**Background**

Bedrooms and small living rooms are cooled and heated by split heat pumps. The compressor stands outdoors and is already chosen. We need its indoor half: a wall air conditioner that hangs high on the wall and is worked by remote control, with a button on the unit as a spare. We plan 300,000 a year.

**Goals**

- Cool the room with 2.2 kW, and heat it when the outdoor unit reverses the flow.
- Steer the air up and down from the remote control, over at least 80 degrees. Steer it sideways by hand, at least 25 degrees each way.
- Close the air outlet when off. The front is plain, with no grille.
- The owner cleans the dust filters every few weeks without tools. The front opens at least 60 degrees and stays open by itself.
- Reduce cooking and tobacco smells without a consumable.
- Run without a whistle or rattle that would disturb a sleeper.

**Constraints**

- Size at most 900 mm wide, 320 mm high and 260 mm deep, without cord and plug. At least 70 mm stays free above it.
- Mass at most 10 kg, so that one installer can hang it. Wall studs are 455 mm apart.
- Refrigerant lines of 6.35 and 9.52 mm arrive from the left with 45 degree flares and nuts of 7/16-20 and 5/8-18 UNF. The installer tightens them with the unit already hanging.
- Refrigerant pressure is up to 4.2 MPa.
- Up to 1.5 litres of condensate an hour drain by gravity, at either end of the unit. Nothing may drip into the room.
- Supply is 100 V from a 15 A socket with parallel blades. The outdoor unit is fed through this one by a flat cable of 6.6 x 14 mm, which also carries its signal.
- Mains terminals are enclosed in flame-retardant material.

---

**Getting the air through a shallow box**

Air sets the size of everything else. I take 10 cubic metres a minute, or 0.167 m³/s, as the flow for 2.2 kW. That is 0.2 kg/s, so each kilogram gives up 11 kJ, which is reasonable for humid room air over a coil at about 10 °C. At 1 m/s through the coil I need about 0.165 m² of face.

The front must be plain, so the air enters at the top, where 70 mm is kept free. An upright flat coil is the simple answer. At the full 900 mm width, some 740 mm is left for it after the motor and electrics. Air coming down in front of it at 2.5 m/s needs a slot 90 mm deep. Add 25 mm of coil, about 118 mm for fan and insulated duct, and 30 mm for the pipes behind, and I am at 263 mm before I have drawn a front. The limit is 260 mm.

So I fold the coil over the fan like a roof, in three slabs of 90 x 612 mm: one upright in front, one leaning back, one falling to the rear. The face is 3 x 0.090 x 0.612 = 0.165 m², and the body needs only 233 mm of depth.

For the fan, a centrifugal wheel with 5 m/s in its eye needs an eye of 206 mm. It would feed a third of the coil's length well and the rest badly. A cross-flow wheel as long as the coil draws evenly. Mine is 92 mm in diameter and 593 mm long. The tongue in front stands just under 5 mm from its rings. The scroll behind starts about 6 mm from them and opens to 34 mm below.

**A wheel that can leave its mould**

Blades 590 mm long with 0.6 degrees of draft would grow by 6 mm on each face. I therefore mould ten segments at a pitch of 59 mm, whose blades taper from 2 to 0.8 mm. Each segment's tips enter a 1 mm groove in the next piece and are welded ultrasonically. All are SAN, so that they weld. The 35 blades stand up to 2.5 degrees off an even spacing, to spread the blade tone. A steel journal runs in a plastic bush in rubber at the left. The bought 12 V, 20 W motor sits between two rubbers at the right.

**Coil and pressure**

Each slab has four packs of 85 aluminium fins, 0.15 mm thick at 1.8 mm pitch. Less the tube holes, the 1,020 fins give 4.05 m², so each square metre must pass about 540 W. The fins are plain and uncoated. Slit fins would transfer more heat, so this is the point I trust least until it is tested.

Twelve copper hairpins of 6.35 mm are laced through and expanded to 6.6 mm. In one path the refrigerant would pass 24 tubes. Two paths of 12 halve both flow and length, which cuts the pressure drop to roughly an eighth. Bends, tees and pipe tails are brazed in, and brass unions take the flare nuts. The hoop stress is 4.2 x 3.12 / 0.48 = 27 MPa at the belled tube mouths. In the tightest bends the outer wall thins from 0.4 to about 0.3 mm, which gives 4.2 x 2.35 / 0.3 = 33 MPa, against 50 MPa or more for the yield of soft copper. Every coil gets a pressure test.

**Keeping the water inside**

The slabs drain to a front trough in the drain pan and a rear trough in the base frame. Both empty at the left into one spout. The rear outlet, 7.4 mm wide, passes about 8 ml/s under 5 mm of water, far above 1.5 litres an hour. The hose runs nearly the length of the unit, but needs an extension to leave through the right knock-out, as it ends 6 mm short of it. It falls only 5.5 mm in 510, about 1 in 93, so the unit must hang level. Foam lines the scroll, troughs and hose against sweating, and a steel chute under the tube bends at each end keeps drops off motor and bearing.

**Outlet, front and smells**

A flap of ABS closes the outlet. Its weight of 1.1 N acts at most 13 mm from the pivot, about 14 N mm. With some 7 N mm from the air, that is 21 of the 34 N mm that the small geared stepper is rated for. Ten upright vanes in two linked sets are turned by hand, and a squeezed rubber ring under the first vane of each set holds the angle.

The ABS front panel swings on two flatted pins and comes off them only when fully open. The two filters behind it then slide out on polypropylene rails.

Against smells, two tungsten wires at 5 kV stand 6.1 mm from an earthed plate in the incoming air. The mean field is 0.8 kV/mm, below the 1.2 kV/mm or so at which needle points flash over, and the discharge forms at the wire tips.

**Hanging it with one pair of hands**

Screwing the body straight to the wall would leave the installer holding it while driving screws, and would hide the flare nuts. A steel plate goes up first, with slots at 65 mm pitch, seven of which make 455 mm. The unit hangs on four hooks 60 mm wide. They slope, so the unit wedges behind them. If only two carry its 80 N, each takes up to 40 N / sin 40° = 62 N, 12.6 mm from its root: 780 N mm on a section of 5.8 mm³, or 135 MPa. DX51D guarantees no yield point, so a grade that does has to be chosen. Upright lips keep the unit on the hooks while its foot is swung out to reach the nuts. Two catches then hold the foot, and a push on two marks underneath releases them. While the foot is out, though, the unit's weight pulls it back toward the wall, where it could catch the installer's hands, and two spanners take both of them. The casing is cut back for a swing of 6 degrees, which brings the foot out 27 mm, and the bottom cover's floor then still bars the spanners' handles. Before release the base frame needs a fold-out prop, and the floor an opening with a lid below the nuts. The model still lacks both. The opening alone won't free the gas nut, because the liquid pipe runs in its foam less than 1 mm below that nut and bars a spanner from beneath. The prop's strength and room beside the pipes, another course for the liquid pipe, and the spanners' room to turn have to be worked out.

**Making and assembling**

At 300,000 a year the plastics are injection moulded and the sheet steel parts are stamped progressively. The large hidden parts and the casing are HIPS, which shrinks little. The casing is 3.3 mm thick so that it fills from a single gate, at some cost in mass. The electrical box, its terminal hood and the service cover are flame-retardant ABS.

The coil is brazed and tested first. The base frame receives vanes, foam, drain pan, fan and motor, then flap, bottom cover and hose. The coil goes over the fan and is screwed down, and the discharge unit is riveted to it. The electrical box is pushed in open, the leads of motors, display, sensor and discharge supply are plugged in, and only then does its steel shield close it. Casing, service cover, filters and panel follow.

**Check against the brief**

- Size: met, 775 x 287 x 233 mm, including the rail barbs on top, of 900 x 320 x 260.
- Free space above: used. The room air comes in through the 70 mm gap, from the front and both sides, at about 2 m/s.
- Mass: met, 8.1 of 10 kg.
- Cooling of 2.2 kW, and heating: to be tested.
- Air steering: the flap turns 100 degrees and the vanes 30 each way. How far the air follows them is to be tested.
- Remote control: the receiver's window and the spare button are drawn. The receiver still has to be added to the display board.
- Outlet closed and front plain: met.
- Filters without tools: met. The panel opens 70 degrees. I estimate that its stays hold 730 N mm against 530 of weight, but only 570 at the worst moulding tolerance. That is too close to show that the panel stays open: the stays need a thicker tongue than 2.1 mm, then a test on the first mouldings.
- Smells and noise: to be tested, as is the discharge's ozone in a closed bedroom.
- Studs and lines: met for studs and threads, not yet for tightening by one installer. There is no room for spanners while the unit hangs flat, and too little yet when it is swung out.
- Pressure: met by calculation, 33 of 50 MPa at the worst place.
- Drainage: met for flow if hung level. Sweating is to be tested. There is only one spout, and it points right. To leave at the left the hose must double back: room for that has to be worked out, or a second spout added.
- Supply: met, with a 15 A plug and terminals rated 20 A. The rib under the cord clamp has a step for the flat cable.
- Enclosed terminals: met in material. The cable openings are to be tested.

Some weak spots are still open. The motor's torque enters the wheel through a SAN collar 2.5 mm thick, with no rubber bond. Its smooth boss needs a knurl, and the collar's shrinkage stress a sum. The pipe knock-outs are shallow grooves and need a cutter, unless they are made deeper than 0.7 mm. The coil goes on in several moves, and on the way the larger flare nut brushes the scroll's foam, which must be cut back there.

design.py (build123d, millimetres) builds the pieces and their assembly, and ends with product, the parts list, where each made piece names the folder of its shop programs. Its other words: bodies: what moves as one, the first standing still; joins: how the copies of a body hold; joints: a tree, each at 0 in the pose drawn; holds_by: the pair that keeps a setting, or hand, or load; stops: copies that meet at the end of a range; loops: pins that close a linkage; followers: pushed along until they touch; cables: drawn only; order: each copy with the way it comes from, and how far; show: about six seconds of the product at work; stands: false if it is held, hung or bolted down; mounted: what a wall, door or bench holds; along: threaded on before the wire is fixed; in_place: wound, tied or threaded where it sits; limbs: a latch, tab or flap that bends as part of its piece; yearly: how many are made in a year; spec: the ratings, loads, sizes and flows of such a product; turn: leaves its place by turning. Part 1 of 3:

FILE: design.py
"""Wall-mounted indoor unit of a 2.2 kW split heat pump."""
import functools
import math

from build123d import *


# The unit's frame: the wall is y = 0, the underside z = 0. Pairs of numbers are (y, z).
WIDTH, HEIGHT, DEPTH = 770, 285, 233
WALL, DRAFT, GAP = 2.5, 0.6, 0.5
CASING_WALL = 3.3
LIFT = 205  # the cord's loop hangs this far below the unit
BELLY, BROW_R = 135, 650  # height of the foremost line, and the radius above it
CHIN = [(115, 62), (300, 14), (60, 10.5)]  # radius and sweep of the arcs below it
TOP_FALL, CORNER_R, EDGE_R, TUCK = 4.4, 14, 5, 3
SEAM_AT, SEAM_ANGLE, RIM = (-189.5, 45), 51.5, 6  # the panel's lower edge; depth of its rim
STEP_W, STEP_Z, STEP_DEEP = 690, 51.5, 0.6
LEG_X, COVER_Y, COVER_Z, LIP_Y = 341.5, -97, 11, -106  # where casing and bottom cover meet
OUTLET, CHEEK = (-340, 270.5), 3
KNOCKOUT_X, KNOCKOUT = 344, (56, 59)
LATCH_X, MARK_Y = (-142, 119), -57
CORD_NOTCH = (-381, -28)

# Display strip: (x, y) and size
WINDOW_AT, WINDOW = (326.5, -173.5), (18, 17.5)
LAMPS_AT, LAMP = [(328, -158.5 + 7.75 * k) for k in range(3)], (6, 4)
BUTTON_AT, BUTTON, SLEEVE_Z, PLAY = (325.5, -132), (13, 8), 32, 0.3
SLITS_AT, SLIT = [(322, -107.5), (322, -102)], (20, 1.6)
DISPLAY_AT, DISPLAY, DISPLAY_Z, PCB = (321, -138), (40, 80), 44, 1.6
DISPLAY_SCREWS, DISPLAY_SOCKET = [(307, -166), (307, -130), (337, -142)], (313, -104)

# Flap, and the panel's pivots and catches
FLAP_X, FLAP_Y = (-337.5, 268), (-186.5, -121)
PIVOT, FLAP_OPEN, PIN_D, HUB_D, POST_X, TOE_Y = (-142, 31), 100, 5, 8.5, -35, -160
HINGE, HINGE_X, PANEL_OPEN, PIN_FLATS, ARM_T, NOTCH_W = (-197, 263.5), 360, 70, 3.6, 2.5, 3.7
TAIL, TAIL_TIP, TAIL_STOP, STAY_W, STAY_T, STAY_BUMP, STAY_RAMP = 31, 1.6, 19, 18, 2.1, 1.6, 50
GRIP_Z, GRIP = (76, 110), (4.5, 10)  # finger recesses behind the panel's rim
KEEPER, CATCH_ROOT, CATCH_W, BARB = (-200.5, 87), -216, 12, 1.1

# Casing openings and filters
INTAKE_X, INTAKE_Y, GRID, BAR, MULLION = (-329, 259.5), (-186, -20), (6, 3), 10, (7, 4.4)
SILL_Z, LINTEL_Z, LEDGE_X, LEDGE_Y, LEDGE_W = 84, 258, (-137, 68), (-104, -92.5), 12
FILTER_Y, FILTER_Z, FILTER_R, FILTER_T, FILTER_RIB, MESH_T, FILTER_BACK = -208.2, 251.2, 50, 1.5, 3, 0.3, -9
FILTER_HOOK, RAIL_W, RAIL_T, RAIL_FOOT, RAIL_TABS = (12, 2.5), 17, 1.8, 91, (-196, -12)
SERVICE, SERVICE_SCREW, SERVICE_T, TONGUE = (47, 115), (352, -203, 150), 1.8, (20, 3.5)

# The fan's frame: origin on its axis, z along the draw of the base's mould, y up the rear of the scroll
FAN_AT, FAN_TILT = (-105, 114), 40
FAN_D, FAN_BORE, FAN_X, SEGMENTS, SEGMENT_L, RING_T, HUB_T, SEAT = 92, 66, -334, 10, 59, 2.5, 3, 1
BLADES, BLADE_R, BLADE_LEAD, BLADE_T, BLADE_SHIFT = 35, (36, 44.5), 8, (2, 0.8), 2.5
BOSS_D, BOSS_L, BOSS_X, SET_SCREW_AT, CHAMFER = 15.875, 19, 250, 15, 0.5
JOURNAL_D, JOURNAL_L, JOURNAL_IN, BEARING_D, BEARING_L = 6, 30, 13, 20, 8
SCROLL_AT, SCROLL_R, FLOOR_END, GUIDE_Z = (-14, -14), 66, -63.5, 10
FLOOR_Z, GUIDE_Y = SCROLL_AT[1] - SCROLL_R, SCROLL_AT[0] + SCROLL_R
NOSE, PAN_FRONT, PAN_LIP, PAN_TOP, SCREW_Y = (-50.5, -17), (-93, -1), -99.2, 30, -96
TROUGH_X, PAN_X, ARM_X = (-372, 299), (-355, 315), (-379, -353)
RIB_X, RIB_H, SPRUE_AT, SPRUE_H, RING_SEAT, VANE_PIVOT = (-262, -142, -26.5, 119, 205), 8, (-26.5, -38), 19, (8, 1.08), 6.5
VANE_X, VANE_PITCH, VANES, VANE_Y, VANE_ARM, VANE_T, VANE_SWING, ROD_T = (-290, 0), 55, 5, -28, 22, 1.5, 30, 2.5
MOTOR_X, RUBBER, RUBBER_SQUEEZE, CUP_X, CUP_D, CUP_EARS = 276.6, (30, 2.5), 0.25, 283.5, 74, 41
FRONT_SCREW, REAR_SCREW = (-85.5, 26), (106, -5)
LINER_T, LINER_END, LINER_BACK, PAN_LINER, ARM_LINER, PAD_R = 10, -52, -32, (196, 26, 5), (156, 25, 8), 2

# Back wall, wall plate and drain
BACK_Y, BACK_X, BACK_Z, TOOTH_X, PAD_X = -6, 372, (140.6, 280.9), (-280, 0, 280), (-270, -30, 210)
PLATE_X, PLATE_Z, SHEET, BEND_R = (-310, 250), (130, 256), 0.76, 1
HOOK_X, HOOK_W, HOOK_L, HOOK_LIP, SIDE_PLAY = (-270, -110, 50, 210), 60, 19, 5, 6
CATCH_Z, CATCH_TAB, CATCH_LIP = 6.2, (20, 4.6), 1.6
ARM_Y, ARM_Z, SPOUT_AT, SPOUT_D, HOSE_D, HOSE_R, JACKET_D = -10, (48, 68.5), (-22, 56), 14.2, (14, 17), 60, 23
HOSE_RUN = [(-300, *SPOUT_AT), (-200, -45.5, 25), (310, -45.5, 19.5)]
COVER_SCREWS, LUG_X, LUG_AT, LUG_END, TIE_Z = [(-350.5, -90, 22), (281, -101, 21)], (-166, 143), (-78, 14.5), 9.1, 150
DRIP_AT, DRIP, DRIP_FALL, DRIP_RIVETS, RIVET_UP = (-112.5, 153.5), (87, 36), 7, 50, 6.2

# Coil
PACKS, FINS, FIN_PITCH, FIN_T = 4, 85, 1.8, 0.15
SLAB_L, TUBE_PITCH, ROW_PITCH, SLAB_FOOT, SLAB_ANGLES = 90, 21, 12.7, (-159, 69), (0, 40, 152)
TUBE_D, TUBE_WALL, TUBE_HOLE, BELL = 6.35, 0.5, 6.6, (0.3, 1.5)
BEND_D, BEND_WALL, BEND_LEG, LAP, LIQUID_R, GAS_D, GAS_WALL, GAS_R = 5.5, 0.4, 9, 7, 10, 7.938, 0.75, 12
SIDE_X, SIDE_HOLE, TUBE_X, SEAL_D, SEAL_L = (-342, 271.7), 5.5, (-348, 278.5), 8, 611
SEAL_SQUEEZE, TEE_X, SLEEVE_T = 0.3, 293.5, 5
LIQUID_RUN, GAS_RUN = (335, -16.3, 16, -50), (317, -17.5, 37, 0)  # x of the drop, y and z of the run, x of its end
LIQUID_TOP, GAS_TOP, LIQUID_KNEE = (312, 212), 174, 178
# SAE 45 degree flares, 7/16-20 UNF for 6.35 tube and 5/8-18 UNF for 9.52: thread, pitch, hexagon (for spanners of 16 and 19), bore, socket, nut
LIQUID_FLARE = dict(thread=11.11, pitch=1.27, af=15.875, bore=4.4, socket=5.6, nut=17, line=6.35)
GAS_FLARE = dict(thread=15.875, pitch=1.411, af=19.05, bore=7, socket=8, nut=22, line=9.52)
UNION_HEX, UNION_RELIEF, UNION_THREAD, UNION_CONE = 9, 3, 11, 2

# Discharge unit, electrical box and cord
SPARK_GAP, WIRE_D, WIRE_L, COUNTER_T, CARRIER_T, TAB_L = 6.1, 0.2, 14, 0.76, 0.38, 4
DISCHARGE_AT, DISCHARGE, DISCHARGE_X, DISCHARGE_EARS = (45, 28.1), (48, 24, 19), -42, 58
SUPPLY_AT, SUPPLY_EARS, EARTH_AT, SHIELD_EARTH, GROMMET_D = (-42, 240), 36, (-198, 150), (-176, 178), 4
BOX_X, BOX_Y, BOX_Z, BOX_WALL, BOX_POSTS, PEG_D, FOOT_X = (328, 376), (-190, -28), (100, 222), 2, (170, 210), 5, 309
BOARD, BOARD_HOLES, STANDOFF = (140, 110), (130, 100), 10
SOCKETS = dict(mains=(-57.5, 34), fan=(6, -47), flap=(24, -47), display=(46, -47), sensor=(52, 46), discharge=(38, 46))
TERMINAL_AT, TERMINAL_BLOCK, TERMINAL_TOP, POLES = (352, -200, 182), (41, 27, 14), 7, (-15, -5, 5, 15)  # with room above it for 6.3 push-on receptacles
CLAMP_AT, CLAMP_SPAN, CLAMP_T, CLAMP_GAPS = (352, -200, 122), 32, 3.5, (4.8, 5.8)
NOTCHES, LEAD_Z = [(-75, BOX_Z[0]), (-60, BOX_Z[1])], 210  # for the leads
PLUG_AT, PLUG, CORD_D, BIGHT_END = (-406, -52, -141), (28, 24, 24), 6, (23, 20, -30)
SCREW, PILOT, CLEAR, BOSS, RIVET_HOLE, COLLAR_H = 2.9, 2.3, 3.2, 7, 3.3, 0.9

# Bought units
MOTOR_D, MOTOR_H, MOTOR_HUB, MOTOR_SHAFT, MOTOR_OUT, MOTOR_FLAT, MOTOR_FLAT_L = 66, 30, (14, 5.5), 8, 25, 7, 16
STEP_CAN, STEP_CAN_H, STEP_OFFSET, STEP_EARS, STEP_EAR_T, STEP_SHAFT, STEP_FLATS, STEP_X, STEP_TURN = 28, 19, 8, 35, 0.8, 5, 3, 281, 22
KEY_W, KEY_H, KEY_BODY, KEY_D, KEY_TRAVEL, TAG_T, WASHER_T = 6, 5, 3.5, 3.5, 0.25, 0.8, 0.4

UP = (Align.CENTER, Align.CENTER, Align.MIN)
DOWN = (Align.CENTER, Align.CENTER, Align.MAX)
CUT = Mode.SUBTRACT
SLOPE = math.tan(math.radians(DRAFT))
FAN = Location((0, *FAN_AT), (FAN_TILT, 0, 0))
SEAM = Plane((0, *SEAM_AT), x_dir=(1, 0, 0), z_dir=(0, -math.sin(math.radians(SEAM_ANGLE)), math.cos(math.radians(SEAM_ANGLE))))
BOX_MID = (sum(BOX_X) / 2, sum(BOX_Y) / 2, sum(BOX_Z) / 2)
CHEEK_X = (OUTLET[0] - CHEEK / 2 + FLOOR_Z * SLOPE, OUTLET[1] + CHEEK / 2 - FLOOR_Z * SLOPE)  # their middles, at the fan's axis
PAN_SCREW_X = (CHEEK_X[0] - 4.3, CHEEK_X[1] + 4.3)
PAN_BOSS_X = (*LEDGE_X, FOOT_X)
COIL_SCREW_X = (SIDE_X[0] + SHEET - SIDE_HOLE, SIDE_X[1] + SIDE_HOLE)
CHEEK_BOSSES = [(x, SCREW_Y, PAN_FRONT[1]) for x in PAN_SCREW_X]
HUB_X = FAN_X + SEGMENTS * SEGMENT_L
MIDDLE = sum(INTAKE_X) / 2  # the mullion between the filters
FILTER_W = (INTAKE_X[1] - INTAKE_X[0] - MULLION[0]) / 2 - 2 * GAP
FILTER_X = [MIDDLE + s * (FILTER_W + MULLION[0] + 2 * GAP) / 2 for s in (-1, 1)]
FILTER_FRONT = FILTER_Y - MESH_T - FILTER_T
RAIL_X = (INTAKE_X[0] - MULLION[0] / 2, MIDDLE, INTAKE_X[1] + MULLION[0] / 2)
VANE_SPOTS = [x + k * VANE_PITCH for x in VANE_X for k in range(VANES)]
TUBES = [(SLAB_L / 2 + (k - 3.5) * TUBE_PITCH / 2, (0.5 + k % 2) * ROW_PITCH) for k in range(8)]


def turned(point, angle, about=(0, 0)):
    v = Vector(*point).sub(about).rotate(Axis.Z, angle).add(about)
    return v.X, v.Y


def fan(y, z):
    """A point of the unit's frame in the fan's."""
    return turned((y - FAN_AT[0], z - FAN_AT[1]), -FAN_TILT)


def unit(y, z):
    """A point of the fan's frame in the unit's."""
    return turned((y + FAN_AT[0], z + FAN_AT[1]), FAN_TILT, FAN_AT)


def slab_planes():
    """The three slabs stand corner to corner like a roof: x along the slab, y upstream, z along the tubes."""
    foot, planes = Vector(SIDE_X[0] + SHEET + GAP, *SLAB_FOOT), []
    for angle in SLAB_ANGLES:
        planes.append(Plane(foot, x_dir=(0, *turned((0, 1), -angle)), z_dir=(1, 0, 0)))
        foot = foot + planes[-1].x_dir * (SLAB_L + 0.3)
    return planes


SLABS = slab_planes()
PORTS = [[tuple(slab.from_local_coords(t))[1:] for t in TUBES] for slab in SLABS]
HAIRPINS = [(p[a], p[a + 2]) for p in PORTS for a in (0, 1, 4, 5)]
# Two equal paths: the liquid divides in the middle of the outer row, turns at the coil's two feet, and meets again as gas in the middle of the inner row.
RETURNS = [(PORTS[k][a], PORTS[k][a + 2]) for k in (0, 2) for a in (2, 3)]
ROW_BENDS = [PORTS[0][:2], PORTS[2][6:]]
CROSSOVERS = {f"{row}{place} crossover".capitalize(): (PORTS[k][6 + a], PORTS[k + 1][a]) for a, row in enumerate(("", "outer ")) for k, place in enumerate(("front", "top"))}
GAS_TEE, LIQUID_TEE = ((PORTS[1][a], PORTS[1][a + 2]) for a in (2, 3))
GAS_PORT, LIQUID_PORT = (tuple((a + b) / 2 for a, b in zip(*ends)) for ends in (GAS_TEE, LIQUID_TEE))
LIQUID_PATH = [(TEE_X, *LIQUID_PORT), (LIQUID_TOP[0], *LIQUID_PORT), (LIQUID_TOP[0], LIQUID_RUN[1], LIQUID_TOP[1]), (*LIQUID_RUN[:2], LIQUID_KNEE), LIQUID_RUN[:3], (LIQUID_RUN[3], *LIQUID_RUN[1:3])]
GAS_PATH = [(TEE_X, *GAS_PORT), (GAS_RUN[0], *GAS_PORT), (*GAS_RUN[:2], GAS_TOP), GAS_RUN[:3], (GAS_RUN[3], *GAS_RUN[1:3])]
TIE_X = (GAS_RUN[0] - GAS_D / 2 - SLEEVE_T, LIQUID_RUN[0] + BEND_D / 2 + SLEEVE_T)
CUP_DEPTH = MOTOR_X + MOTOR_H + RUBBER[1] - RUBBER_SQUEEZE - CUP_X
CUP_SCREWS = [turned((0, -CUP_EARS), angle) for angle in (-75, 0, 75)]
STEPPER = Plane((STEP_X, *PIVOT), x_dir=(0, *turned((1, 0), -STEP_TURN)), z_dir=(-1, 0, 0))
STEP_SCREWS = [STEPPER.from_local_coords((s * STEP_EARS / 2, -STEP_OFFSET, 0)) for s in (-1, 1)]
DISCHARGER = Plane((SIDE_X[1] - BEND_R - COUNTER_T, *tuple(SLABS[1].from_local_coords(DISCHARGE_AT))[1:]), x_dir=(1, 0, 0), z_dir=SLABS[1].y_dir)
DISCHARGE_RIVETS = [tuple(DISCHARGER.from_local_coords((0, s, 8)))[1:] for s in (-8, 8)]
GROMMET_AT = tuple(DISCHARGER.from_local_coords((0, 0, DISCHARGE[2] + 6)))[1:]
SUPPLY_SCREWS = [(SUPPLY_AT[0] + s * SUPPLY_EARS / 2, SUPPLY_AT[1]) for s in (-1, 1)]
SHIELD_SCREWS = [(BOX_MID[1], BOX_Z[0] - 2.5), (BOX_MID[1], BOX_Z[1] + 2.5)]
CARRIER_Z = SPARK_GAP + WIRE_D + TAB_L + BEND_R + CARRIER_T  # the carrier's back, above the counter plate
DRIP_HOLES = [turned((DRIP_AT[0] + s * DRIP_RIVETS / 2, DRIP_AT[1] + RIVET_UP), DRIP_FALL, DRIP_AT) for s in (-1, 1)]
TAIL_AT = turned((0, TAIL_TIP / 2 - TAIL), PANEL_OPEN)  # the tail's tip points straight down when the panel is open
STOP_AT = turned((HINGE[0] + TAIL_STOP, HINGE[1] + TAIL_AT[1] - (TAIL_TIP + PIN_D) / 2 - 0.04), -PANEL_OPEN, HINGE)
STAY_Z = HINGE[1] - TAIL - 0.3
CLAMP_SCREWS = [(CLAMP_AT[0] + s * CLAMP_SPAN / 2, *CLAMP_AT[1:]) for s in (-1, 1)]
SPOUT = Plane((ARM_X[1], *fan(*SPOUT_AT)), z_dir=(-1, 0, 0)).location
CATCH_Y = -SHEET - 2 * BEND_R - CATCH_TAB[1]  # the inner face of the plate's lower lips
HOOK_Y = fan(*turned((0, PLATE_Z[1]), FAN_TILT, (-SHEET - BEND_R, PLATE_Z[1])))[0]


# ---- Shapes that several pieces share

def prism(outline, x0, x1, lean=(0, 0), root=(0, 0), way=(0, 1)):
    """A (y, z) outline from x0 to x1, as measured at root. Each end leans in along way by so many drafts."""
    with BuildPart() as part:
        with BuildSketch(Plane.YZ.offset(x0 - 5)):
            Polygon(*outline, align=None) if isinstance(outline, list) else add(outline)
        extrude(amount=x1 - x0 + 10, dir=(1, 0, 0))
        for x, out, k in zip((x0, x1), (-1, 1), lean):
            split(bisect_by=Plane((x, *root), z_dir=(out, k * SLOPE * way[0], k * SLOPE * way[1])), keep=Keep.BOTTOM)
    return part.part


def post(d, length, lean=1):
    """A round post below z = 0 that widens (or, with a lean of -1, narrows) toward its foot."""
    return Solid.make_cone(d / 2 + lean * SLOPE * length, d / 2, length, Plane.XY.offset(-length))


def taper(size, z0, z1, r=1, grow=0):
    """A rounded bar of that size at z0, drafted wider toward z1."""
    with BuildPart() as part:
        with BuildSketch(Plane.XY.offset(z0)):
            RectangleRounded(size[0] + 2 * grow, size[1] + 2 * grow, r + grow)
        extrude(amount=z1 - z0, taper=-DRAFT)
    return part.part


def along(at, way):
    return Plane(at, z_dir=way).location


@functools.cache
def profile(inset):
    """The unit's side view, so far inside the skin; it runs on past the top and the wall."""
    with BuildSketch() as side:
        with BuildLine():
            brow = JernArc((inset - DEPTH, BELLY), (0, 1), BROW_R - inset, -16)
            at, way = brow @ 0, (0, -1)
            for radius, sweep_angle in CHIN:
                arc = JernArc(at, way, radius - inset, sweep_angle)
                at, way = arc @ 1, arc % 1
            Polyline(at, at + way * 130, (40, 320), brow @ 1)
        make_face()
    return side.sketch


def skin_z(y, inset=0):
    return min(v.Y for v in profile(inset).face().intersect(Edge.make_line((y, -10), (y, BELLY))).vertices())


def roof_z(y, inset=0):
    return HEIGHT + y * math.tan(math.radians(TOP_FALL)) - inset


@functools.cache
def layer(outer, inner):
    """What lies between two depths under the curved skin."""
    with BuildSketch() as band:
        add(profile(outer))
        add(profile(inner), mode=CUT)
        with Locations((-20, -20)):
            Rectangle(DEPTH, HEIGHT + 20, align=(Align.MAX, Align.MIN), mode=Mode.INTERSECT)
    return prism(band.sketch, -WIDTH / 2 - 10, WIDTH / 2 + 10)


@functools.cache
def body(inset, tuck=0):
    """The unit's outer form, so far inside the skin. tuck: degrees by which the sides lean in below the casing."""
    with BuildPart() as form:
        add(prism(profile(inset), -WIDTH / 2 - 20, WIDTH / 2 + 20))
        split(bisect_by=Plane((0, 10, 0), z_dir=(0, 1, 0)), keep=Keep.BOTTOM)
        split(bisect_by=Plane((0, 0, HEIGHT - inset), z_dir=(0, *turned((0, 1), TOP_FALL))), keep=Keep.BOTTOM)
        for s in (-1, 1):
            split(bisect_by=Plane((s * (WIDTH / 2 - inset), -DEPTH, COVER_Z), z_dir=(s, -SLOPE, -math.tan(math.radians(tuck)))), keep=Keep.BOTTOM)
        fillet([e for e in form.edges() if e.center().Z > 260 and 150 < e.length < 300], CORNER_R - inset)
        fillet(max((e for e in form.edges() if e.length > 600 and e.center().Y < -200), key=lambda e: e.center().Z), EDGE_R - inset)
    return form.part


@functools.cache
def casing_body(inset):
    """The outer form less the panel's room."""
    with BuildPart() as room:
        add(layer(-5, RIM + GAP + inset))
        split(bisect_by=SEAM.offset(-GAP / 2 - inset), keep=Keep.TOP)
    return body(inset).cut(room.part)


def outlet_zone(gap):
    """The room between the casing's two legs."""
    a, b = (tuple(SEAM.from_local_coords((0, s, -GAP / 2 - gap)))[1:] for s in (-20, 20))
    return prism([(-90, -5), (-220, -5), a, b, (-90, b[1])], gap - LEG_X, LEG_X - gap, (1, 1), SEAM_AT, (-1, 0))


def cover_zone(gap):
    return prism([(COVER_Y + gap, -5), (COVER_Y + gap, COVER_Z - gap), (20, COVER_Z - gap + (20 - COVER_Y) * SLOPE), (20, -5)], -WIDTH, WIDTH)


def keyhole(at, way, d, mouth, length=25):
    """A round seat with a narrower way in."""
    with BuildSketch() as seat:
        with Locations(Location(at, way)):
            Circle(d / 2)
            Polygon((0, -mouth / 2), (length, -mouth / 2 - length / 25), (length, mouth / 2 + length / 25), (0, mouth / 2), align=None)
    return seat.sketch


def lug(at, d, feet):
    """The outline of a round head whose flanks run out to the feet, which are listed anticlockwise about it."""
    def rim(toward, angle):
        return turned(tuple(Vector(*at) + (Vector(*toward) - Vector(*at)).normalized() * d / 2), angle, at)
    first, last = (rim(f, s * math.degrees(math.acos(d / 2 / math.dist(at, f)))) for f, s in ((feet[0], -1), (feet[-1], 1)))
    with BuildSketch() as outline:
        with BuildLine():
            flanks = Polyline(first, *feet, last)
            TangentArc(last, first, tangent=flanks % 1)
        make_face()
    return outline.sketch

def sheet(web, t, flanges, collars=()):
    """A flat web with flanges that fold up. Each: middle of its root, the way it points, width, angle, leg, holes (across, up, w, h), and maybe a lip (angle, leg)."""
    with BuildPart() as part:
        extrude(web, amount=t, dir=(0, 0, 1))
        for at in collars:  # drawn down and tapped M3
            with Locations(at):
                Cylinder((3 + t) / 2, COLLAR_H, align=DOWN)
                Cylinder(1.5, 10, mode=CUT)
        for at, way, width, angle, leg, holes, *lip in flanges:
            place, folds = Location(at, way - 90), [(angle, leg), *lip]
            root = Plane.XZ * Face.make_rect(width, t).moved(Pos(0, t / 2))
            for k, (angle, leg) in enumerate(folds, 1):
                hub = t + BEND_R if angle > 0 else -BEND_R
                add(place * Solid.revolve(root, abs(angle), Axis((0, 0, hub), (angle, 0, 0))))
                place = place * Pos(0, 0, hub) * Rot(angle, 0, 0) * Pos(0, 0, -hub)
                with BuildSketch(place) as tab:
                    Rectangle(width, leg, align=(Align.CENTER, Align.MIN))
                    if k == len(folds):
                        fillet(tab.vertices().group_by(Axis.Y)[-1], 1)
                    for u, v, w, h in holes:
                        with Locations((u, v)):
                            Circle(w / 2, mode=CUT) if w == h else RectangleRounded(w, h, 1, mode=CUT)
                extrude(amount=t)
                place = place * Pos(0, leg)
    return part.part

def pad(size):
    """A rectangle of foam sheet."""
    with BuildPart() as part:
        with BuildSketch():
            RectangleRounded(*size[:2], PAD_R)
        extrude(amount=size[2])
    return part.part


def tube(path, d, wall):
    with BuildPart() as part:
        with BuildSketch(Plane(path @ 0, z_dir=path % 0)):
            Circle(d / 2)
            Circle(d / 2 - wall, mode=CUT)
        sweep(path=path)
    return part.part


def pipe(points, d, wall, radius):
    with BuildLine() as path:
        FilletPolyline(*points, radius=radius)
    return tube(path.wire(), d, wall)


def u_path(span, leg):
    """Its two mouths lie on z = 0, its bow above."""
    with BuildLine(Plane.XZ) as path:
        Line((-span / 2, 0), (-span / 2, leg))
        RadiusArc((-span / 2, leg), (span / 2, leg), span / 2)
        Line((span / 2, leg), (span / 2, 0))
    return path.wire()


# ---- Housing

def panel_jaws():
    """The seat for the casing's pin, a way in that only its flats pass, and the slit that lets the upper jaw spring."""
    mouth = PIN_FLATS / 2 - 0.1
    with BuildSketch() as gap, Locations(HINGE):
        Circle(PIN_D / 2 + 0.1)
        Polygon((0, -mouth), (5, -mouth - 0.1), (5, mouth + 0.8), (2.6, mouth), (0, mouth), align=None)
        Rectangle(8, 1.5, align=(Align.MAX, Align.CENTER))
    return gap.sketch


def make_front_panel():
    with BuildPart() as panel:
        add(body(0))
        add(body(WALL), mode=CUT)
        add(layer(-5, RIM), mode=Mode.INTERSECT)
        split(bisect_by=SEAM.offset(GAP / 2), keep=Keep.TOP)
        add(layer(-5, STEP_DEEP) & Box(STEP_W, 2 * DEPTH, 2 * STEP_Z, mode=Mode.PRIVATE), mode=CUT)  # the shallow step over the outlet
        with BuildSketch() as arm, Locations(HINGE):  # clips over the casing's pin; its tail passes the stay's bump and meets the stop
            add(lug(TAIL_AT, TAIL_TIP, [(22, -4), (4, -1.9), (4, 4.8), (0, 4.9), (-16, 4.4), (-21, 3), (-29, -30), (-9, -19.7), (0, -19), (10, -16), (15, TAIL_AT[1] - TAIL_TIP / 2 - 0.06)]))
        with BuildSketch() as catch, Locations(KEEPER):  # spring tongue; its 45 degree ramp lets go at a pull of about 20 N on the panel
            root = CATCH_ROOT - KEEPER[0]
            Polygon((-24, -BARB - 0.2), (root + 0.7, -BARB - 0.1), (root, 0.2), (-0.3, 0.35), (BARB + 0.05, -BARB), (1.8, -BARB), (4.8, 0.6), (4.8, 1.55), (-24, 1.85), align=None)
        for x in (-HINGE_X, HINGE_X):
            add(prism(arm.sketch - panel_jaws(), x - ARM_T / 2, x + ARM_T / 2, (1, 1), HINGE, (1, 0)) & body(0.3))
            add(prism(catch.sketch, x - CATCH_W / 2, x + CATCH_W / 2, (1, 1), KEEPER, (1, 0)) & body(0.3))
    return panel.part


def hinge_notch(x):
    y, z = HINGE
    return prism([(y - 30, z - 29), (y + 7, z - 28.5), (y + 7, z + 12), (y - 30, z + 12)], x - NOTCH_W / 2, x + NOTCH_W / 2, (1, 1), HINGE, (1, 0))


def stay_window(x, reach):
    y = HINGE[0]
    return prism([(y - 30, STAY_Z - 30 * SLOPE), (y + reach, STAY_Z + reach * SLOPE), (y + reach, STAY_Z + 4.6), (y - 30, STAY_Z + 5)], x - STAY_W / 2, x + STAY_W / 2, (1, 1), HINGE, (1, 0))


def stay(x):
    """A spring tongue under the hinge."""
    rise = STAY_BUMP + 0.3
    crest = 0.12 + rise / math.tan(math.radians(STAY_RAMP))
    outline = [(-30, -30 * SLOPE), (0.12, 0.12 * SLOPE), (crest, rise), (crest + 0.7, rise), (9, 0), (9, 9 * SLOPE - STAY_T), (-30, -30 * SLOPE - STAY_T)]
    return prism([(HINGE[0] + y, STAY_Z + z) for y, z in outline], x - STAY_W / 2, x + STAY_W / 2, (1, 1), HINGE, (1, 0)) & casing_body(1)


def grip(side, wall):
    """A finger recess in the casing's side, grown by wall."""
    z0, z1 = GRIP_Z[0] - wall, GRIP_Z[1] + wall
    outline = [(-DEPTH, z0 - 0.4), (-170, z0 + 0.4), (-170, z1 - 0.4), (-DEPTH, z1 + 0.4)]
    return prism(outline, *sorted((side * (WIDTH / 2 - GRIP[0] - wall), side * (WIDTH / 2 + 5))), (1, 1), (-DEPTH, 0), (1, 0)) & layer(-5, RIM + GAP + GRIP[1] + wall)


def filter_opening():
    return prism([(-DEPTH, SILL_Z + 0.3), (-200, SILL_Z - 0.3), (-200, LINTEL_Z + 0.3), (-DEPTH, LINTEL_Z - 0.3)], *INTAKE_X, (1, 1), (-DEPTH, 0), (-1, 0))


def ledge_pocket(x):
    """Room for a screw's head and its driver, between the cheeks of a ledge."""
    low, top = (unit(y, PAN_TOP + WALL) for y in LEDGE_Y)
    return prism([(-DEPTH, low[1] - 0.4), low, top, (top[0], SILL_Z + 1), (-DEPTH, SILL_Z + 1)], x - LEDGE_W / 2 + 1.5, x + LEDGE_W / 2 - 1.5, (1, 1), top, (1, 0))


def make_front_casing():
    with BuildPart() as casing:
        add(casing_body(0))
        add(casing_body(CASING_WALL), mode=CUT)
        split(bisect_by=Plane.XZ, keep=Keep.TOP)
        add([cover_zone(0), outlet_zone(0)], mode=CUT)
        split(bisect_by=Plane((0, 0, PLATE_Z[1]), z_dir=(0, *turned((1, 0), 6))), keep=Keep.BOTTOM)  # lets the unit swing out on its hooks
        for side in (-1, 1):
            add(grip(side, WALL) & casing_body(1))
            add(grip(side, 0), mode=CUT)
        # filter opening with its mullion and the notches for the filters' hooks, and service opening
        add(filter_opening(), mode=CUT)
        bar = [(-DEPTH, SILL_Z - 3), (-204, SILL_Z - 2.5), (-204, LINTEL_Z + 2.5), (-DEPTH, LINTEL_Z + 3)]
        add(prism(bar, MIDDLE - MULLION[0] / 2, MIDDLE + MULLION[0] / 2, (1, 1), (-DEPTH, 0), (1, 0)) & layer(RIM + GAP, RIM + GAP + MULLION[1]))
        with Locations([(x + s * FILTER_W / 3, FILTER_FRONT - 0.2, SILL_Z) for x in FILTER_X for s in (-1, 1)]):
            Box(FILTER_HOOK[0] + 3, 6, 2 * FILTER_HOOK[1] + 1, align=(Align.CENTER, Align.MIN, Align.CENTER), mode=CUT)
        with Locations((BOX_MID[0], -DEPTH, BOX_MID[2])):
            Box(SERVICE[0], 50, SERVICE[1], mode=CUT)
        # intake grid, and windows for the base's teeth and the rails' tabs
        cell = [(b - a + BAR) / n for (a, b), n in zip((INTAKE_X, INTAKE_Y), GRID)]
        with BuildSketch(Plane.XY.offset(LINTEL_Z + 5)):
            with Locations((MIDDLE, sum(INTAKE_Y) / 2)), GridLocations(*cell, *GRID):
                RectangleRounded(cell[0] - BAR, cell[1] - BAR, 3)
            with Locations([(x, BACK_Y - 2.8) for x in TOOTH_X]):
                Rectangle(18, 6)
            with Locations([(x, y - s * 1.9) for x in RAIL_X for s, y in zip((-1, 1), RAIL_TABS)]):
                Rectangle(RAIL_T + 0.2, 4)
        extrude(amount=30, mode=CUT)
        for x in (-HINGE_X, HINGE_X):
            y, z = HINGE  # the panel's pivot and stop bar, between two ribs, and its stay
            add(prism([(y - 25, z - 28), (y + 3, z - 27.5), (y + 3, z + 10), (y - 25, z + 10)], x - NOTCH_W / 2 - 2, x + NOTCH_W / 2 + 2, (1, 1), HINGE, (1, 0)) & casing_body(1))
            add([hinge_notch(x), stay_window(x, 4)], mode=CUT)
            add(stay(x))
            with BuildSketch(Plane.YZ.offset(x)):
                with Locations(Location(HINGE, -PANEL_OPEN)):  # the panel comes off only when it is fully open
                    Circle(PIN_D / 2)
                    Rectangle(2 * PIN_D, PIN_FLATS, mode=Mode.INTERSECT)
                with Locations(STOP_AT):
                    Circle(PIN_D / 2)
            extrude(amount=NOTCH_W / 2 + 0.5, both=True)
            y, z = KEEPER  # the keeper of its catch, under a window
            add(prism([(y - 16, z - 2.7), (y, z - 2.5), (y, z + 1), (y - 16, z + 1)], x - CATCH_W / 2, x + CATCH_W / 2, (1, 1), KEEPER, (1, 0)) & casing_body(1))
            add(prism([(y - 22, z + 0.16), (y + 1, z - 0.05), (y + 1, z + 5.5), (y - 22, z + 5.25)], x - CATCH_W / 2 - 1.5, x + CATCH_W / 2 + 1.5, (-1, -1), KEEPER, (1, 0)), mode=CUT)
        # ledges that are screwed to the drain pan
        top = unit(LEDGE_Y[1], PAN_TOP + WALL)
        for x in LEDGE_X:
            add(prism([*[unit(y, PAN_TOP) for y in LEDGE_Y], top, (-209, top[1] + 0.2)], x - LEDGE_W / 2, x + LEDGE_W / 2, (1, 1), top, (1, 0)))
            add(ledge_pocket(x), mode=CUT)
            with BuildSketch(FAN * Pos(x, SCREW_Y + 3, PAN_TOP - 1)):
                SlotCenterToCenter(6, CLEAR, rotation=90)
            extrude(amount=5, mode=CUT)
    return casing.part


def make_bottom_cover():
    with BuildPart() as cover:
        add(body(0, TUCK))
        add(body(WALL, TUCK), mode=CUT)
        split(bisect_by=Plane.XZ, keep=Keep.TOP)
        outlet = prism([(LIP_Y, -5), (LIP_Y, 70), (-DEPTH, 70), (-DEPTH, -5)], -WIDTH / 2, OUTLET[1] + GAP)
        add(cover_zone(0.2).fuse(outlet_zone(GAP + 0.2).cut(outlet)), mode=Mode.INTERSECT)
        floor = Plane((0, 0, skin_z(0)), x_dir=(1, 0, 0), z_dir=(0, *turned((0, 1), sum(a for _, a in CHIN) - 90)))
        with BuildSketch(floor):  # grooves round the pipe knock-outs, and the marks before the latches
            with Locations((-KNOCKOUT_X, 0), (KNOCKOUT_X, 0)):
                RectangleRounded(KNOCKOUT[0] + 1, 2 * KNOCKOUT[1] + 1, 10.5)
                RectangleRounded(KNOCKOUT[0] - 1, 2 * KNOCKOUT[1] - 1, 9.5, mode=CUT)
            with Locations([(x, MARK_Y) for x in LATCH_X]):
                Rectangle(8, 2)
        extrude(amount=0.7, both=True, mode=CUT)
        for x in LATCH_X:
            # a bridge rides over the wall plate's lip and drops square behind it; a push on the mark lifts it clear
            y, z, half = CATCH_Y + 0.3, CATCH_Z + SHEET + 0.6, CATCH_TAB[0] / 2 + SIDE_PLAY
            add(prism([(y, z), (y + 0.8, z), (-1.6, z + 2.4), (-1.6, z + 3.6), (y, z + 3.6)], x - half - 1, x + half + 1))
            for dx in (-half - 1, half + 1):
                add(prism([(-1.5, 1.5), (-1.6, z + 3.6), (y, z + 3.6), (-20, 2.5)], x + dx - 0.9, x + dx + 0.9, (1, 1), (0, z), (1, 1)))
        y, z = LUG_AT
        for x in LUG_X:  # beside each bridge, a boss that is screwed to the scroll
            seat = along((x, y, z), (0, 1, 0))
            add([seat * post(BOSS - 1, 10), prism([(y - 10, z), (y - 10.2, skin_z(y - 10, 1)), (y, skin_z(y, 1)), (y, z)], x - 0.75, x + 0.75, (1, 1), LUG_AT, (1, 0))])
            add(seat * post(PILOT + 0.1, 8.5, -1), mode=CUT)
        with Locations((CORD_NOTCH[0] - 10, CORD_NOTCH[1], -5)):
            add(taper((34, 16), 0, 20, 5), mode=CUT)
        for x, y, z in COVER_SCREWS:  # lugs
            s = math.copysign(1, x)
            add(prism(lug((y, z), 9, [(y - 6, skin_z(y - 6, 1)), (y + 6, skin_z(y + 6, 1))]), *sorted((x, x + 2 * s)), (1, 1), (y, z)))
            with Locations((x, y, z)):
                Cylinder(CLEAR / 2, 10, rotation=(0, 90, 0), mode=CUT)
        # display strip: sleeve of the button, posts of the board, and openings
        inside = body(1)
        add(Pos(*BUTTON_AT) * taper(BUTTON, SLEEVE_Z, 5, grow=1.9) & inside)
        for x, y in DISPLAY_SCREWS:
            add(Pos(x, y, DISPLAY_Z) * post(6, 30) & inside)
            add(Pos(x, y, DISPLAY_Z) * post(PILOT + 0.1, DISPLAY_Z - skin_z(y, WALL) - 1, -1), mode=CUT)
        add([Pos(*BUTTON_AT) * taper(BUTTON, 10, 35, grow=0.2), Pos(*WINDOW_AT) * taper(WINDOW, 25, 50), *[Pos(*at) * taper(LAMP, 15, 40, 1.5) for at in LAMPS_AT]], mode=CUT)
        with Locations(SLITS_AT):
            Box(*SLIT, 30, mode=CUT)
    return cover.part


def make_receiver_window():
    with BuildPart() as window:
        add(Pos(*WINDOW_AT) * taper(WINDOW, 25, 50, grow=-0.05) & layer(0, WALL + 0.5))
        add(Pos(*WINDOW_AT) * taper((WINDOW[0] + 6, WINDOW[1] + 1), 25, 50) & layer(WALL, WALL + 1.2))
    return window.part


def make_lamp_guide():
    with BuildPart() as guide:
        add([Pos(*at) * taper(LAMP, 15, DISPLAY_Z - 1.5, 1.5, -0.05) for at in LAMPS_AT])
        add(body(0), mode=Mode.INTERSECT)
        with Locations((*LAMPS_AT[1], DISPLAY_Z - 1.5)):
            Box(LAMP[0] + 3, 21, 1.5, align=DOWN)
    return guide.part


def make_button():
    with BuildPart() as button:
        add(Pos(*BUTTON_AT) * taper(BUTTON, 10, SLEEVE_Z) & body(0))
        with Locations((*BUTTON_AT, SLEEVE_Z)):
            Box(BUTTON[0] + 3, BUTTON[1] + 2, 1.5, align=UP)
        add(Pos(*BUTTON_AT) * taper(BUTTON, 10, SLEEVE_Z + 2, 1.6, -1.2) & body(1.5), mode=CUT)
        add(Pos(*BUTTON_AT) * taper((2, BUTTON[1] - 1.6), DISPLAY_Z - KEY_H - PLAY, 10, 0.3) & body(1))  # a web across the cup presses the switch
    return button.part


def tongue_notch(inset):
    """The room in front of the service cover's tongue."""
    return Pos(BOX_MID[0], -DEPTH, BOX_MID[2] + SERVICE[1] / 2 - 0.6) * Box(TONGUE[0], 60, 20, align=UP, mode=Mode.PRIVATE) & layer(-5, inset)


def make_service_cover():
    x, y, z = SERVICE_SCREW
    well, face = along((x, y - 2, z), (0, 1, 0)), RIM + GAP
    top, behind = BOX_MID[2] + SERVICE[1] / 2, face + CASING_WALL + 0.2
    with BuildPart() as cover:
        with Locations((x, -DEPTH, BOX_MID[2])):
            Box(SERVICE[0] + 7, 60, SERVICE[1] + 7)
        add(layer(face - SERVICE_T, face), mode=Mode.INTERSECT)
        # a tongue hooks behind the casing; two ribs stiffen the cover and key it in the box's hood
        add(prism([(-DEPTH, top - 2.6), (-205, top - 2.2), (-205, top + TONGUE[1]), (-DEPTH, top + TONGUE[1] + 0.3)], x - TONGUE[0] / 2, x + TONGUE[0] / 2) & layer(face - 1, behind + SERVICE_T))
        add(tongue_notch(behind), mode=CUT)
        for dx in (-1, 1):
            rib = x + dx * (TERMINAL_BLOCK[0] / 2 - 0.6)
            add(prism([(-DEPTH, BOX_Z[0] + 12), (-205, BOX_Z[0] + 12.4), (-205, LEAD_Z - 5.4), (-DEPTH, LEAD_Z - 5)], rib - 0.75, rib + 0.75, (1, 1), (-DEPTH, 0), (1, 0)) & layer(face - 1, face + 5))
        add(well * Pos(0, 0, 2) * post(11, 30) & layer(RIM, 50))
        add(well * post(7.6, 30), mode=CUT)
        with Locations(well):
            Cylinder(CLEAR / 2, 10, mode=CUT)
    return cover.part


def filter_bow(outer, inner, width=FILTER_W, lean=0, back=FILTER_BACK, foot=SILL_Z):
    """A sheet between two distances from the mesh's underside: up the front, round the corner and back to the wall."""
    y, z, r = FILTER_Y + FILTER_R, FILTER_Z - FILTER_R, FILTER_R
    with BuildSketch() as bow:
        for d, mode in ((outer, Mode.ADD), (inner, CUT)):
            with Locations((y - r - d, z + r + d)):
                RectangleRounded(400, 400, r + d, align=(Align.MIN, Align.MAX), mode=mode)
        Polygon((-DEPTH, foot), (back, foot), (back, HEIGHT), (-DEPTH, HEIGHT), align=None, mode=Mode.INTERSECT)
    return FAN.inverse() * prism(bow.sketch, -width / 2, width / 2, (lean, lean), turned((y, z + r), FAN_TILT, (y, z)), turned((0, 1), FAN_TILT))


def make_filter_frame():
    ribs = [fan(*p)[0] for p in ((FILTER_Y, SILL_Z + 12), (FILTER_Y, FILTER_Z - FILTER_R - 8), *[(y, FILTER_Z) for y in (-150, -85, FILTER_BACK - 14)])]
    with BuildPart() as frame:
        add(filter_bow(MESH_T + FILTER_T, MESH_T))
        with BuildSketch(Plane.XY.offset(20)):
            for a, b in zip(ribs, ribs[1:]):
                with Locations((0, (a + b) / 2)), GridLocations((FILTER_W - 6) / 4, 1, 4, 1):
                    Rectangle((FILTER_W - 6) / 4 - 4, b - a - 3)
        extrude(amount=160, mode=CUT)
        rib = filter_bow(MESH_T + FILTER_T + FILTER_RIB, MESH_T + 1, 1.3, 1)  # stiffens each bar against the suction
        with GridLocations((FILTER_W - 6) / 4, 1, 5, 1):
            add(rib)
        tail = ((FILTER_BACK - 11, MESH_T + 0.1), (FILTER_BACK - 9, 0), (FILTER_BACK, 0), (FILTER_BACK, MESH_T + 0.1))  # flush with the mesh, it glides on the rails
        add(prism([fan(y, FILTER_Z + up) for y, up in tail], -FILTER_W / 2, FILTER_W / 2))
        y, z = FILTER_Y - MESH_T - 1, SILL_Z
        for reach, half in ((5, FILTER_W / 2), (7, 15)):  # foot on the sill, and finger tab
            add(prism([fan(*p) for p in ((y, z), (y, z + FILTER_T), (y - reach, z + FILTER_T), (y - reach, z))], -half, half))
        y, (wide, deep) = FILTER_FRONT, FILTER_HOOK
        hook = [fan(*p) for p in ((y, z + 1), (y, z - deep), (y + 0.7, z - deep), (y + 4.5, z + 0.3), (y + 1.2, z + 4.6))]
        for x in (-FILTER_W / 3, FILTER_W / 3):  # hooks drop square into the sill's notches; the finger tab lifts them out
            add(prism([fan(*p) for p in ((y, z - 1), (y, z + 2), (y - 8, z + 2), (y - 8, z - 1))], x - wide / 2 - 1, x + wide / 2 + 1), mode=CUT)
            add(prism(hook, x - wide / 2, x + wide / 2))
    return frame.part


def make_filter_mesh():
    return filter_bow(MESH_T, 0, back=FILTER_BACK - 11, foot=SILL_Z + 5)


def make_filter_rail():
    """A track under the filters' edges: it leads their tails up over the coil, stops them at home and closes the gaps beside them."""
    back, front = FILTER_BACK - 0.3, RAIL_TABS[0] - 6

    def track(outer, inner, rear):
        with BuildSketch() as band:
            for depth, mode in ((outer, Mode.ADD), (inner, CUT)):
                with Locations((FILTER_Y + depth, FILTER_Z - depth)):
                    RectangleRounded(400, 400, FILTER_R - depth, align=(Align.MIN, Align.MAX), mode=mode)
            Polygon((-DEPTH, RAIL_FOOT), (rear, RAIL_FOOT), (rear, HEIGHT), (-DEPTH, HEIGHT), align=None, mode=Mode.INTERSECT)
        return band.sketch

    with BuildPart() as rail:
        extrude(Plane.YZ * track(0, RAIL_T, back), amount=RAIL_W / 2, both=True, taper=DRAFT)
        with BuildSketch(Plane.YZ):  # a web with a rib behind the upright leg; it hangs under the casing's top by two barbed tabs
            Polygon((front, 220), (back, 220), *[(y, roof_z(y, CASING_WALL + 0.05)) for y in (back, front)], align=None)
            add(track(RAIL_T / 2, FILTER_R - 1, 0), mode=CUT)
            add(track(RAIL_T / 2, 6, front + 12))
            for s, y in zip((-1, 1), RAIL_TABS):
                z = roof_z(y + s * 0.4) + 0.1
                Polygon(*[(y + s * u, z + v) for u, v in ((1.2, -13), (1.2, 0), (-4.2, 0), (-4.2, -13))][::s], align=None, mode=CUT)
                Polygon(*[(y + s * u, z + v) for u, v in ((0, -14), (0, 0), (0.8, 0), (0.8, 0.5), (-0.4, 2.4), (-3, 2.4), (-3, -14))][::s], align=None)
        extrude(amount=RAIL_T / 2, both=True)
    return rail.part

def cheek_outline():
    """An end wall of the air duct, in the fan's frame."""
    rim = [fan(y, skin_z(y, WALL + 1.2)) for y in (-170.5, -156, -140, -124, -108)]
    with BuildSketch() as cheek:
        with Locations(SCROLL_AT):
            Circle(SCROLL_R + WALL)
        Polygon((SCROLL_AT[0], -100), (100, -100), (100, SCROLL_AT[1] - WALL), (SCROLL_AT[0], SCROLL_AT[1] - WALL), align=None, mode=Mode.INTERSECT)
        Polygon((GUIDE_Y + 1.5, 0), (NOSE[0] + 1, 0), (NOSE[0] + 0.7, NOSE[1] - 0.3), PAN_FRONT, (PAN_LIP, PAN_FRONT[1]), *rim, (FLOOR_END, FLOOR_Z), (FLOOR_END, FLOOR_Z - WALL),
                (SCROLL_AT[0], FLOOR_Z - WALL), (GUIDE_Y + 1.2, SCROLL_AT[1] - 5), align=None)
    return cheek.sketch

BACK = [(GUIDE_Y + 2.4, SCROLL_AT[1] - WALL), fan(BACK_Y, BACK_Z[0]), fan(BACK_Y, BACK_Z[1])]  # underside of the rear trough, and the back


def lug_slot(x):
    """It runs along the scroll's floor, and lets a level screw pass."""
    with BuildPart() as slot:
        with BuildSketch(Pos(x, *fan(LUG_AT[0] + 1, LUG_AT[1])) * Plane.XZ.location):
            SlotOverall(CLEAR + 0.8, CLEAR, rotation=90)
        extrude(amount=4, both=True)
    return slot.part


def make_base_frame():
    with BuildPart() as base:
        with BuildSketch() as duct:
            with Locations(SCROLL_AT):
                Circle(SCROLL_R)
            Polygon((SCROLL_AT[0], FLOOR_Z), (GUIDE_Y, SCROLL_AT[1] - 2), (GUIDE_Y + 0.5, 5), (-120, 5), (-120, FLOOR_Z), align=None)
        add(prism(cheek_outline(), OUTLET[0] - CHEEK, OUTLET[1] + CHEEK, (-1, -1), (0, FLOOR_Z)))
        add(prism(duct.sketch, *OUTLET, (-1, -1), (0, FLOOR_Z)), mode=CUT)
        # rear trough with its end dams and its spout over the pan's arm, and the back wall
        gutter, corner = (GUIDE_Y + 3.2, SCROLL_AT[1] + 0.5), fan(BACK_Y - WALL, BACK_Z[0] + WALL)
        add(prism([(GUIDE_Y, SCROLL_AT[1] - WALL), *BACK[:2], corner, gutter, (GUIDE_Y + 2.6, GUIDE_Z), (GUIDE_Y + 0.6, GUIDE_Z)], *TROUGH_X, (1, 1)))
        add(prism([*BACK[1:], fan(BACK_Y - WALL, BACK_Z[1]), corner], -BACK_X, BACK_X, (1, 1)))
        dam = [(GUIDE_Y + 1.5, SCROLL_AT[1] - 1), fan(BACK_Y - 1, BACK_Z[0] + 1), fan(BACK_Y - 1, 154), (GUIDE_Y + 1.5, GUIDE_Z - 1)]
        for x in (TROUGH_X[0] + 1, TROUGH_X[1] - 3):
            add(prism(dam, x, x + 2, (1, 1)))
        drain = Pos(sum(ARM_X) / 2 + 2, GUIDE_Y + 7.8, SCROLL_AT[1])
        add(drain * post(10.6, 13, -1) & prism([*BACK[:2], (BACK[0][0], -60)], *ARM_X))
        add(drain * Pos(0, 0, 3) * post(7.4, 20), mode=CUT)
        # on the back wall: bosses for the coil, teeth for the casing, hook windows between ribs, pads, and holes for the box's pegs and the pipes' tie
        for x in COIL_SCREW_X:
            add(Pos(x, *REAR_SCREW) * post(BOSS, 25) & FAN.inverse() * Box(WIDTH, 200, 600, mode=Mode.PRIVATE).moved(Pos(0, BACK_Y - 101)))
            add(Pos(x, *REAR_SCREW) * post(PILOT + 0.1, 18, -1), mode=CUT)
        for x in TOOTH_X:
            add(prism([fan(BACK_Y, BACK_Z[1] - 1), fan(BACK_Y, BACK_Z[1] + 1.7), fan(BACK_Y - 0.6, BACK_Z[1] + 1.7), fan(BACK_Y - WALL, BACK_Z[1]), fan(BACK_Y - WALL, BACK_Z[1] - 1)], x - 8, x + 8))
        rib = [fan(*p) for p in ((BACK_Y - 1, BACK_Z[0] + 1), (BACK_Y - 1, 250), (-12, 246), (-25, 195), (-27, BACK_Z[0] - 0.5))]
        for x in HOOK_X:
            with Locations((x, HOOK_Y - 4.5, 52)):
                Box(HOOK_W + 2 * SIDE_PLAY, 9, 30, mode=CUT)
            for dx in (-HOOK_W / 2 - SIDE_PLAY - 2, HOOK_W / 2 + SIDE_PLAY + 2):
                add(prism(rib, x + dx - 0.65, x + dx + 0.65, (1, 1), rib[2]))
        pad_outline = [fan(*p) for p in ((BACK_Y - 1, 146), (-SHEET, 146), (-SHEET, 240), (BACK_Y - 1, 249))]
        for x in PAD_X:
            add(prism(pad_outline, x - 1, x + 1, (2, 2), fan(BACK_Y, 240), turned((1, 0), -FAN_TILT)))
        with Locations([(BOX_MID[0], *fan(BACK_Y - WALL / 2, z)) for z in BOX_POSTS]):
            Box(PEG_D + 0.3, PEG_D + 0.35, 14, mode=CUT)
        with Locations([(x + s * 0.4, *fan(BACK_Y - WALL / 2, TIE_Z)) for s, x in zip((-1, 1), TIE_X)]):
            Box(2, 5, 14, mode=CUT)
        # under the scroll: ribs with the gate's pad, lugs for the bottom cover, and sleeves for the vanes
        add(Pos(*SPRUE_AT, FLOOR_Z - 1) * post(5.4, SPRUE_H - 1, -1))
        for x in RIB_X:
            add(prism([(FLOOR_END + 14, FLOOR_Z - 1), (FLOOR_END + 26, FLOOR_Z - RIB_H), (0, FLOOR_Z - RIB_H), (24, FLOOR_Z + 10), (5, FLOOR_Z + 1.5), (SCROLL_AT[0], FLOOR_Z - 1)], x - 0.9, x + 0.9, (1, 1), (0, FLOOR_Z), (0, -1)))
        y, z = LUG_AT
        for x in LUG_X:
            add(prism([fan(*p) for p in ((y, LUG_END), (y + 2, LUG_END), (y + 2, z + 17), (y, z + 15.5))], x - 5, x + 5, (2, 2), fan(*LUG_AT), turned((0, -1), -FAN_TILT)))
            add(lug_slot(x), mode=CUT)
        with Locations([(x, VANE_Y, FLOOR_Z - 1) for x in VANE_SPOTS]):
            add(post(BOSS, VANE_PIVOT - 1, -1))
            Cylinder(2, 20, mode=CUT)
        with Locations([(x, VANE_Y, FLOOR_Z) for x in VANE_X]):  # a squeezed ring under the first vane keeps each set
            Cylinder(RING_SEAT[0] / 2, 2 * RING_SEAT[1], mode=CUT)
        with Locations([(x + k * VANE_PITCH + dx, VANE_Y + dy, FLOOR_Z) for x in VANE_X for k, s in ((0, -1), (VANES - 1, 1)) for dx, dy in [turned((s * 5.5, -VANE_ARM), s * VANE_SWING)]]):
            Cylinder(2, ROD_T + 0.2, align=UP)  # stops of the link rods
        # on the cheeks: bosses for the pan, seats for the rubbers of bearing and motor
        for at in CHEEK_BOSSES:
            add(Pos(at) * post(BOSS - 1, 11, -1))
            add(Pos(at) * post(PILOT + 0.1, 9.5, -1), mode=CUT)
        with Locations([(x, 0, 0) for x in CHEEK_X]):
            Cylinder(BEARING_D / 2, 6, rotation=(0, 90, 0), mode=CUT)
        # seats of the flap, and bosses for its motor, the fan motor's cover and the bottom cover
        with BuildSketch() as jaws, Locations(Location(fan(*PIVOT), -90 - FAN_TILT)):  # three slits let the left seat spring
            add(keyhole((0, 0), 0, PIN_D + 0.3, PIN_D - 0.8))
            with GridLocations(1, 5.5, 1, 3):
                Rectangle(32, 1.2)
        add(prism(jaws.sketch, OUTLET[0] - 8, OUTLET[0] + 1), mode=CUT)
        add(prism(keyhole(fan(*PIVOT), -90 - FAN_TILT, HUB_D + 0.5, HUB_D + 0.2), OUTLET[1] - 1, OUTLET[1] + 8), mode=CUT)
        for spots, pilot in (([*COVER_SCREWS, *[(CUP_X, *unit(*p)) for p in CUP_SCREWS]], PILOT), (STEP_SCREWS, 2.8)):
            for x, y, z in spots:
                seat = along((x, *fan(y, z)), (x, 0, 0))
                add(seat * post(BOSS, abs(x - OUTLET[x > 0]) - 1.5))
                add(seat * post(pilot + 0.1, 9.3, -1), mode=CUT)
    return base.part


def liner_outline(thickness):
    """What lies within that distance of the scroll's back and the rear trough's underside, in the fan's frame."""
    r, low = SCROLL_R + WALL, fan(BACK_Y, BACK_Z[0] - thickness)
    with BuildSketch() as outline:
        with Locations(SCROLL_AT):
            Circle(r + thickness)
        Polygon((SCROLL_AT[0], -300), (BACK[1][0], -300), BACK[1], BACK[0], (SCROLL_AT[0], BACK[0][1]), align=None, mode=Mode.INTERSECT)
        Polygon(BACK[1], BACK[0], (BACK[0][0] + low[0] - BACK[1][0], BACK[0][1] + low[1] - BACK[1][1]), low, align=None)
        Polygon((LINER_END, FLOOR_Z - WALL), (LINER_END + 0.3, FLOOR_Z - WALL - thickness), (SCROLL_AT[0], FLOOR_Z - WALL - thickness), (SCROLL_AT[0], FLOOR_Z - WALL), align=None)
        with Locations(SCROLL_AT):
            Circle(r, mode=CUT)
        Polygon(*[fan(y, z) for y, z in ((LINER_BACK, 60), (0, 60), (0, 122), (LINER_BACK, 122))], align=None, mode=CUT)  # lets the pipes' nuts pass
    return outline.sketch


def make_scroll_liner():
    """Keeps the cold scroll and rear trough from sweating."""
    with BuildPart() as liner:
        add(prism(liner_outline(LINER_T), OUTLET[0] - CHEEK, OUTLET[1] + CHEEK, (2, 2), SCROLL_AT, (0, -1)))
        # room for the ribs, the gate's pad, the bottom cover's lugs and the vanes' pivots
        cuts = [*[((x, -17), (4, 86)) for x in RIB_X], (SPRUE_AT, (8, 8)), *[((x, -44), (14, 34)) for x in LUG_X], *[((x, VANE_Y), (8, 8)) for x in VANE_SPOTS]]
        add([Pos(*at) * taper(size, FLOOR_Z + 14, FLOOR_Z - 20, 1.5) for at, size in cuts], mode=CUT)
    return liner.part


def pan_room():
    """The inside of the front trough."""
    return [(NOSE[0] - 3, NOSE[1] + 3.7), (NOSE[0] - 2.4, GUIDE_Z), (NOSE[0] - 2.4, 40), (PAN_FRONT[0] + 2, 40), (PAN_FRONT[0] + 2.6, PAN_FRONT[1] + 1.8)]


def pan_arm(inset):
    """The channel that takes both troughs' water to the spout."""
    front, top = (PAN_FRONT[0] + inset, PAN_FRONT[1] + 0.7 * inset), fan(0, ARM_Z[1] + inset)
    rise = (top[0] - front[0] + 0.3) * math.tan(math.radians(FAN_TILT)) + top[1]
    outline = [fan(ARM_Y - inset, ARM_Z[0] + inset), fan(ARM_Y - inset, ARM_Z[1] + inset), (front[0] - 0.3, rise), front]
    return prism(outline, ARM_X[0] + inset, ARM_X[1] - inset, (-1, -1))
